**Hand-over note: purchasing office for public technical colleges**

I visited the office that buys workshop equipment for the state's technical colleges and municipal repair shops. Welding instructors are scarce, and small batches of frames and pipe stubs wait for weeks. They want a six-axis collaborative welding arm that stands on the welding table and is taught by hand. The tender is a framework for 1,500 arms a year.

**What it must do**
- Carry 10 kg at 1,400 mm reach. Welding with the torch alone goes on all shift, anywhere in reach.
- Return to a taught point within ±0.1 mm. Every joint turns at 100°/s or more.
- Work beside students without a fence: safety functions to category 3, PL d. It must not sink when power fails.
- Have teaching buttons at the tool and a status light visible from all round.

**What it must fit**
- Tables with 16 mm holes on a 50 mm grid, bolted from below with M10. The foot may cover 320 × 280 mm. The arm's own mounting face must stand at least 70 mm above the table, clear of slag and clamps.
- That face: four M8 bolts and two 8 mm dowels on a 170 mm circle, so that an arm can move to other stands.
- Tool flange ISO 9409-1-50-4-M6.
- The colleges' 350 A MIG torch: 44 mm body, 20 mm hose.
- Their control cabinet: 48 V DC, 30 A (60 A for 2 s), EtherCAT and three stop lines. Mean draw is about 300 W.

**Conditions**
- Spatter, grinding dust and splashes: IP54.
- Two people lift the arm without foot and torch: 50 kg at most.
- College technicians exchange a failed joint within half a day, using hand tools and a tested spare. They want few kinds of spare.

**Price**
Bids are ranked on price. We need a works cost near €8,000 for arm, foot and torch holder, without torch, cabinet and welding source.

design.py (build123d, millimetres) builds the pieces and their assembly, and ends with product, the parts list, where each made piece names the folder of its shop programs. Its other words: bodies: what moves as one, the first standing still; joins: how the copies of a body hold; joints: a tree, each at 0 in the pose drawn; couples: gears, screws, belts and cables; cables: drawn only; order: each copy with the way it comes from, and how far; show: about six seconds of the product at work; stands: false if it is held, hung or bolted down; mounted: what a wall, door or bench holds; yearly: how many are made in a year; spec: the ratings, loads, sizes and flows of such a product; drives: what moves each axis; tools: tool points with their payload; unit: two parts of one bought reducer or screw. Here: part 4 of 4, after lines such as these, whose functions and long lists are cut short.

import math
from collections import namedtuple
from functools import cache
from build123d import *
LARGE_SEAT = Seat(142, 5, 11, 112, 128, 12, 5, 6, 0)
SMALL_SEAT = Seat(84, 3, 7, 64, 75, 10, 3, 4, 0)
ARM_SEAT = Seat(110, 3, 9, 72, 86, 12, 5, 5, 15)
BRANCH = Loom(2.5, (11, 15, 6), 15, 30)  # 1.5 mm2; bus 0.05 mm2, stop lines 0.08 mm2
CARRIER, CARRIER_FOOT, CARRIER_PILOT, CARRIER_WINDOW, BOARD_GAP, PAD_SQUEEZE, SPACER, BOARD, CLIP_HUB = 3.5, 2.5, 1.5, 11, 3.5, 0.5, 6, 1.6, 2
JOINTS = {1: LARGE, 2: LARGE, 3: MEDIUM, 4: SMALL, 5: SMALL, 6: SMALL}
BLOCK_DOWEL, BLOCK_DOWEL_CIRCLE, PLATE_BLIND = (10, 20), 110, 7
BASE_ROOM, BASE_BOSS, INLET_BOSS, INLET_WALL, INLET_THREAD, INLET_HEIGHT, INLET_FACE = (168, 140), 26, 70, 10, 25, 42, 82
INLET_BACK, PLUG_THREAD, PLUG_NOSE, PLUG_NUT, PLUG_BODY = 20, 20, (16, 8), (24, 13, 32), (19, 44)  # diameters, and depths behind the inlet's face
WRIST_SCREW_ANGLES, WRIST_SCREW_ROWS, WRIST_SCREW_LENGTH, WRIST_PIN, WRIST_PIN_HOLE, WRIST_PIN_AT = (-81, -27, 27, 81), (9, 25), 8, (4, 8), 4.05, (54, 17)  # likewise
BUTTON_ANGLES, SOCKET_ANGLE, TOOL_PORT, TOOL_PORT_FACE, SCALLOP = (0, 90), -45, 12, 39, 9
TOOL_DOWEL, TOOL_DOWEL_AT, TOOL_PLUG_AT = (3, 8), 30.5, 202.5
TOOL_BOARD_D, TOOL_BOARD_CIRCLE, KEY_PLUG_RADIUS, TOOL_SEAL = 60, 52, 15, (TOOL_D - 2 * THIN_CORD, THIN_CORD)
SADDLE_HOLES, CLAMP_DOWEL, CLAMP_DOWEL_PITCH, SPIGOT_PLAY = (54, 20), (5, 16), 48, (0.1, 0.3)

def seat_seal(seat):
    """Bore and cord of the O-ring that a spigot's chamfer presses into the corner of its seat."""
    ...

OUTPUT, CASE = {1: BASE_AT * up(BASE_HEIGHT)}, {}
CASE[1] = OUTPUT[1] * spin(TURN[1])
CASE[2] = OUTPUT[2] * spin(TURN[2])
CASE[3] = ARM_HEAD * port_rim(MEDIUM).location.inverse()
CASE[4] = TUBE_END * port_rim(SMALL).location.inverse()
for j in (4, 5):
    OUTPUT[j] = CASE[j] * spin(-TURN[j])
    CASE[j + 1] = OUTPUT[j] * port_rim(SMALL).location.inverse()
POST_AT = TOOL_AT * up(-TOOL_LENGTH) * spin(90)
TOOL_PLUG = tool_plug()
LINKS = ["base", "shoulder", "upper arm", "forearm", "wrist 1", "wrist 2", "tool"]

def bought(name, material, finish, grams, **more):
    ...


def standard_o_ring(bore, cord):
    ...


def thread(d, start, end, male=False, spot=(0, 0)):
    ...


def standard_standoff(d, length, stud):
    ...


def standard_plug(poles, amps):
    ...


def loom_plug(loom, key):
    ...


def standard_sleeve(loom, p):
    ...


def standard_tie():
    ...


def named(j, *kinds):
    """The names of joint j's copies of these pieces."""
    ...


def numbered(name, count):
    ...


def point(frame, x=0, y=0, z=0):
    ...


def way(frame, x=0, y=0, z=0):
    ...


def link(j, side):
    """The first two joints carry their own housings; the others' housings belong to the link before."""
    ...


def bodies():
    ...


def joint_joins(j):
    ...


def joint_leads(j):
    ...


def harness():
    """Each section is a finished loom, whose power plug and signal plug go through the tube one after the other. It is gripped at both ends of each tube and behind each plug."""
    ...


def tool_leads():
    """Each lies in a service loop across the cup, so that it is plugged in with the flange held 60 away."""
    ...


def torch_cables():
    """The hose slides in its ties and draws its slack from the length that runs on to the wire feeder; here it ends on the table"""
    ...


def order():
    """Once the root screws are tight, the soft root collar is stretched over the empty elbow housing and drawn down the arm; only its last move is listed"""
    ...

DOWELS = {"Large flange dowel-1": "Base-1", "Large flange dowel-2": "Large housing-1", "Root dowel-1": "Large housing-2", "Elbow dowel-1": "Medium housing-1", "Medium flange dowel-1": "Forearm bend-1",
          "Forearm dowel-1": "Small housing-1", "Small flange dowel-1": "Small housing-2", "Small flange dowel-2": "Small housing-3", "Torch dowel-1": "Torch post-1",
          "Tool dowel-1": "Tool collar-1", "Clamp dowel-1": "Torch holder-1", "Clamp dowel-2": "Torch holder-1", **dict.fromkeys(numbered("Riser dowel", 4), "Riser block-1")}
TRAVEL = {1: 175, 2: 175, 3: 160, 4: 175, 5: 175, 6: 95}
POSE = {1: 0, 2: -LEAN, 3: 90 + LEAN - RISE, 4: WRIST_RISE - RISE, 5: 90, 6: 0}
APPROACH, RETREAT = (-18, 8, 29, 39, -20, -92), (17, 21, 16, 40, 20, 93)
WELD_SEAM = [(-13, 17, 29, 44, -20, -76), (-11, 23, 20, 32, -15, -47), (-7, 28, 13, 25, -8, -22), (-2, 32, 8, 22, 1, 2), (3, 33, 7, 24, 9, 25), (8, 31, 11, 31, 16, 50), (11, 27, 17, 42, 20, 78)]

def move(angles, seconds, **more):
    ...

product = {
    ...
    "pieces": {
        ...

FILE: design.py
        "Forearm dowel": {"bought": "ISO2338 4x8"}, "Torch dowel": {"bought": "ISO2338 6x12"}, "Wrist dowel": {"bought": "ISO2338 {}x{}".format(*WRIST_PIN)}, "Clamp dowel": {"bought": "ISO2338 {}x{}".format(*CLAMP_DOWEL)},
        "Riser dowel": {"bought": "ISO2338 {}x{}".format(*BLOCK_DOWEL)}, "Tool dowel": {"bought": "ISO2338 {}x{}".format(*TOOL_DOWEL)},
        "Root seal": standard_o_ring(*seat_seal(LARGE_SEAT)), "Elbow seal": standard_o_ring(*seat_seal(ARM_SEAT)),
        "Forearm seal": standard_o_ring(*seat_seal(SMALL_SEAT)), "Tool seal": standard_o_ring(*TOOL_SEAL),
        "Tool spacer": standard_standoff(2, SPACER, 4),
        "Tool plug": loom_plug(BRANCH, "B"), "Tool sleeve": standard_sleeve(BRANCH, TOOL_PLUG), "Tool tie": standard_tie(),
        "Key plug": standard_plug("upright, 2 poles", 2), "Socket plug": standard_plug("upright, 8 poles", 2),
        "Inlet": bought("M23 hybrid feed-through connector, 48 V 30 A (60 A peak) with earth, screened EtherCAT and three stop lines", "brass", "nickel", 80, threads=[thread(INLET_THREAD, 0, -9, True), thread(PLUG_THREAD, -9, -INLET_BACK, True)]),
        "Base plug": bought("hybrid cable plug with coupling nut, keyed, 48 V 30 A (60 A peak), screens on its shell", "brass", "nickel", 50, threads=[thread(PLUG_THREAD, -PLUG_NUT[1], -INLET_BACK)]),
        "Button": bought("sealed push button M12, 24 V", "stainless steel", "stainless steel", 8, threads=[thread(TOOL_PORT, 0, -10, True)]),
        "Tool socket": bought("M12 connector, 8 poles, 24 V 1.5 A, with its plug", "brass", "black plastic", 22, threads=[thread(TOOL_PORT, 0, -10, True)]),
        "Torch body": bought("MIG robot torch 350 A", "PA6-GF30", "black plastic", 420),
        "Torch neck": bought("MIG robot torch 350 A", "brass", "brass", 480),
        "Torch nozzle": bought("MIG robot torch 350 A", "copper", "copper", 110),
        "Forearm tie": bought("cable tie 7.6 x 600", "PA6", "white plastic", 8, flexible=True),
        "Upper arm tie": bought("cable tie 7.6 x 600", "PA6", "white plastic", 8, flexible=True),
    },
    "bodies": bodies(),
    "joins": [*[join for j in JOINTS for join in joint_joins(j)], ["Forearm tube-1", "Forearm bend-1", "glue"], ["Forearm end-1", "Forearm tube-1", "glue"],
              ["Wrist dowel-1", "Forearm end-1", "glue"], ["Tool tie-1", "Tool sleeve-1", "tie"], ["Tool tie-1", "Tool board-1", "tie"],
              *[[name, "Foot disc-1", "press"] for name in numbered("Base dowel", 2)], *[[name, "Tool board-1", "solder"] for name in ("Tool plug-1", "Socket plug-1", *numbered("Key plug", 2))],
              *[[pin, seat, "press"] for pin, seat in DOWELS.items()],
              ["Forearm tie-1", "Forearm tube-1", "tie"], ["Upper arm tie-1", "Upper arm-1", "tie"], ["Root collar-1", "Upper arm-1", "press"], ["Light ring-1", "Tool flange-1", "glue"]],
    # Ranges are the bare arm's, except J6's: with the torch on, it stops before the key cable brushes the wrist (bare, it turns 175 each way)
    # The controller keeps the arm clear of the table, the torch and its own links, and J1 within 5 rad/s2
    # Past the controller's limit of travel, the joint's monitor takes the torque off, closes the brake and stores the fault until the joint is turned back
    "joints": [*[{"name": f"J{j}", "type": "hinge", "on": LINKS[j - 1], "moves": LINKS[j], "at": point(CASE[j], z=s.z_out + s.output_hub / 2), "axis": way(CASE[j], z=1),
                  "range": [-TRAVEL[j] - POSE[j], TRAVEL[j] - POSE[j]]} for j, s in JOINTS.items()],
               *[{"name": f"J{j} motor", "type": "hinge", "on": link(j, "case"), "moves": link(j, "rotor"), "at": point(CASE[j], z=s.z_stack), "axis": way(CASE[j], z=1)} for j, s in JOINTS.items()]],
    "couples": [{"follows": f"J{j} motor", "drive": f"J{j}", "ratio": s.ratio if j < 3 else -s.ratio, "between": named(j, "wave generator", "flexspline"), "unit": True} for j, s in JOINTS.items()],

    # Rated: the lesser of motor torque x ratio x 0.78 (374, 168, 39) and the reducer's mean-torque limit (281, 140, 51); peak: the reducer's repeated peak.
    # Level at full reach and load, J2 is over its mean limit, as in arms of this size; the controller counts the time spent there.
    "drives": [{"joint": f"J{j}", "by": named(j, "stator", "rotor"), "rated": s.rated, "peak": s.peak, "speed": s.speed, "brake": True} for j, s in JOINTS.items()],
    "tools": [{"on": "Tool flange-1", "at": point(POST_AT), "payload_kg": 10}],
    # Rails: 48 V, 30 A (60 A for 2 s) from the control cabinet, which limits and fuses it, and whose braking shunt (54 V) is never switched off it;
    #   through the inlet and seven harness sections from board to board, with EtherCAT and three stop lines beside it. The trunk to J3 (4 mm2) and its plugs bear the whole rail;
    #   the branch beyond (1.5 mm2; 11 A rated, 22 A peak) has a 15 A fuse on J3's board. The planner shares the 2.9 kW: any two of J1 to J3 can draw their peaks at full speed.
    #   The inlet's metal shell earths the base and both screens, which run on through a pin of each signal plug. The bus to the cabinet has a transformer, the hops between boards capacitors.
    #   On each drive board a suppressor and four step-down converters: twice 12 V 50 mA (high and low gates, each from its own stop line through 100 ohm), 3.3 V 0.3 A (processor, bus, encoders) and 3.3 V 20 mA (monitor);
    #   on the tool board 24 V 1.5 A (lamps, and the tool socket behind a 2 A fuse) and 3.3 V (processor, buttons).
    # Motors: each joint's stator, by three PTFE wires, from the six-MOSFET bridge of its own board, with a shunt and a two-way amplifier in each phase;
    #   26 A peak in 2.5 mm2 on J1 and J2, 18 A in 1.5 mm2 on J3, 7 A in 0.75 mm2 on J4 to J6. The bridge's heat goes by pad, carrier and motor case to the housing; there is no fan.
    # Brakes: each coil, by its red and black wires, between the brake line and two low-side switches in series, the processor's and the monitor's; a brake closes without power.
    #   At the joint they hold 456, 216 and 70 N m, no more than the reducers' repeated peaks.
    # Encoders: each joint's read head, by its white flat cable: the motor's ring to the processor, the output's ring on separate lines to the monitor.
    # Limits of speed and force: processor and monitor each work them out from their own encoder and the phase currents, compare, and report to the cabinet's safety controller.
    #   Either one alone takes the torque off (the processor the low gates' supply, the monitor the high gates') and closes the brake.
    # Tool end: both buttons and the tool socket's six signals, by grey leads, and the socket's 24 V, by a red and a black wire of 0.25 mm2, to the tool board; the torch's keys by the cable from the socket.
    # Stop: category 1 of IEC 60204-1. The button's two contacts start a ramp within the reducers' peaks and J1's 5 rad/s2 (0.42 s from full speed); at standstill, or after 0.8 s at the latest, the cabinet's two-channel timer relay
    #   opens three 48 V lines: the brake line (0.75 A) and, once the brakes have closed, the high and the low gate line (0.1 A each). A monitor that sees its joint leave the ramp brakes at once.
    #   Either gate line off leaves a bridge without torque, and neither firmware nor a turning motor can feed them. At each start the cabinet drops them singly, and each processor reads the other's gate supply.
    # Rescue: the arm is guided away by hand while the drives bear its weight. If they cannot, a key on the cabinet feeds the brake line and the low gate line: the low MOSFETs short the windings,
    #   and a hold-to-run button opens one brake for 0.2 s a press. Loaded at full reach, J2 then sinks 3 deg/s at most, 15 mm a press at the tool; above 5 deg/s the monitor closes the brake.
    # Welding current, gas and wire run only in the outside hose.
    "cables": [*harness(), *tool_leads(), *[one for j in JOINTS for one in joint_leads(j)], *torch_cables()],
    "order": order(),
    "show": [move(APPROACH, 1.2), *[move(angles, 0.5, steady=True) for angles in WELD_SEAM], move(RETREAT, 0.5), move([0] * len(JOINTS), 1.2)],
    "stands": False,
    "mounted": ["Foot plate-1"],  # by the table's eight bolts and two pins
    # The base's foot and the tool screws' heads are bedded in liquid sealant, which is no piece
    # 40 kg for the arm; foot (16.7 kg) and torch with holder (2.4 kg) are estimates
    "spec": {"grams": 59100, "volts": 48, "watts": 300, "ip": 54, "mates": [["Tool flange-1", "PCD 50"], ["Base-1", "PCD 170"]]},
}
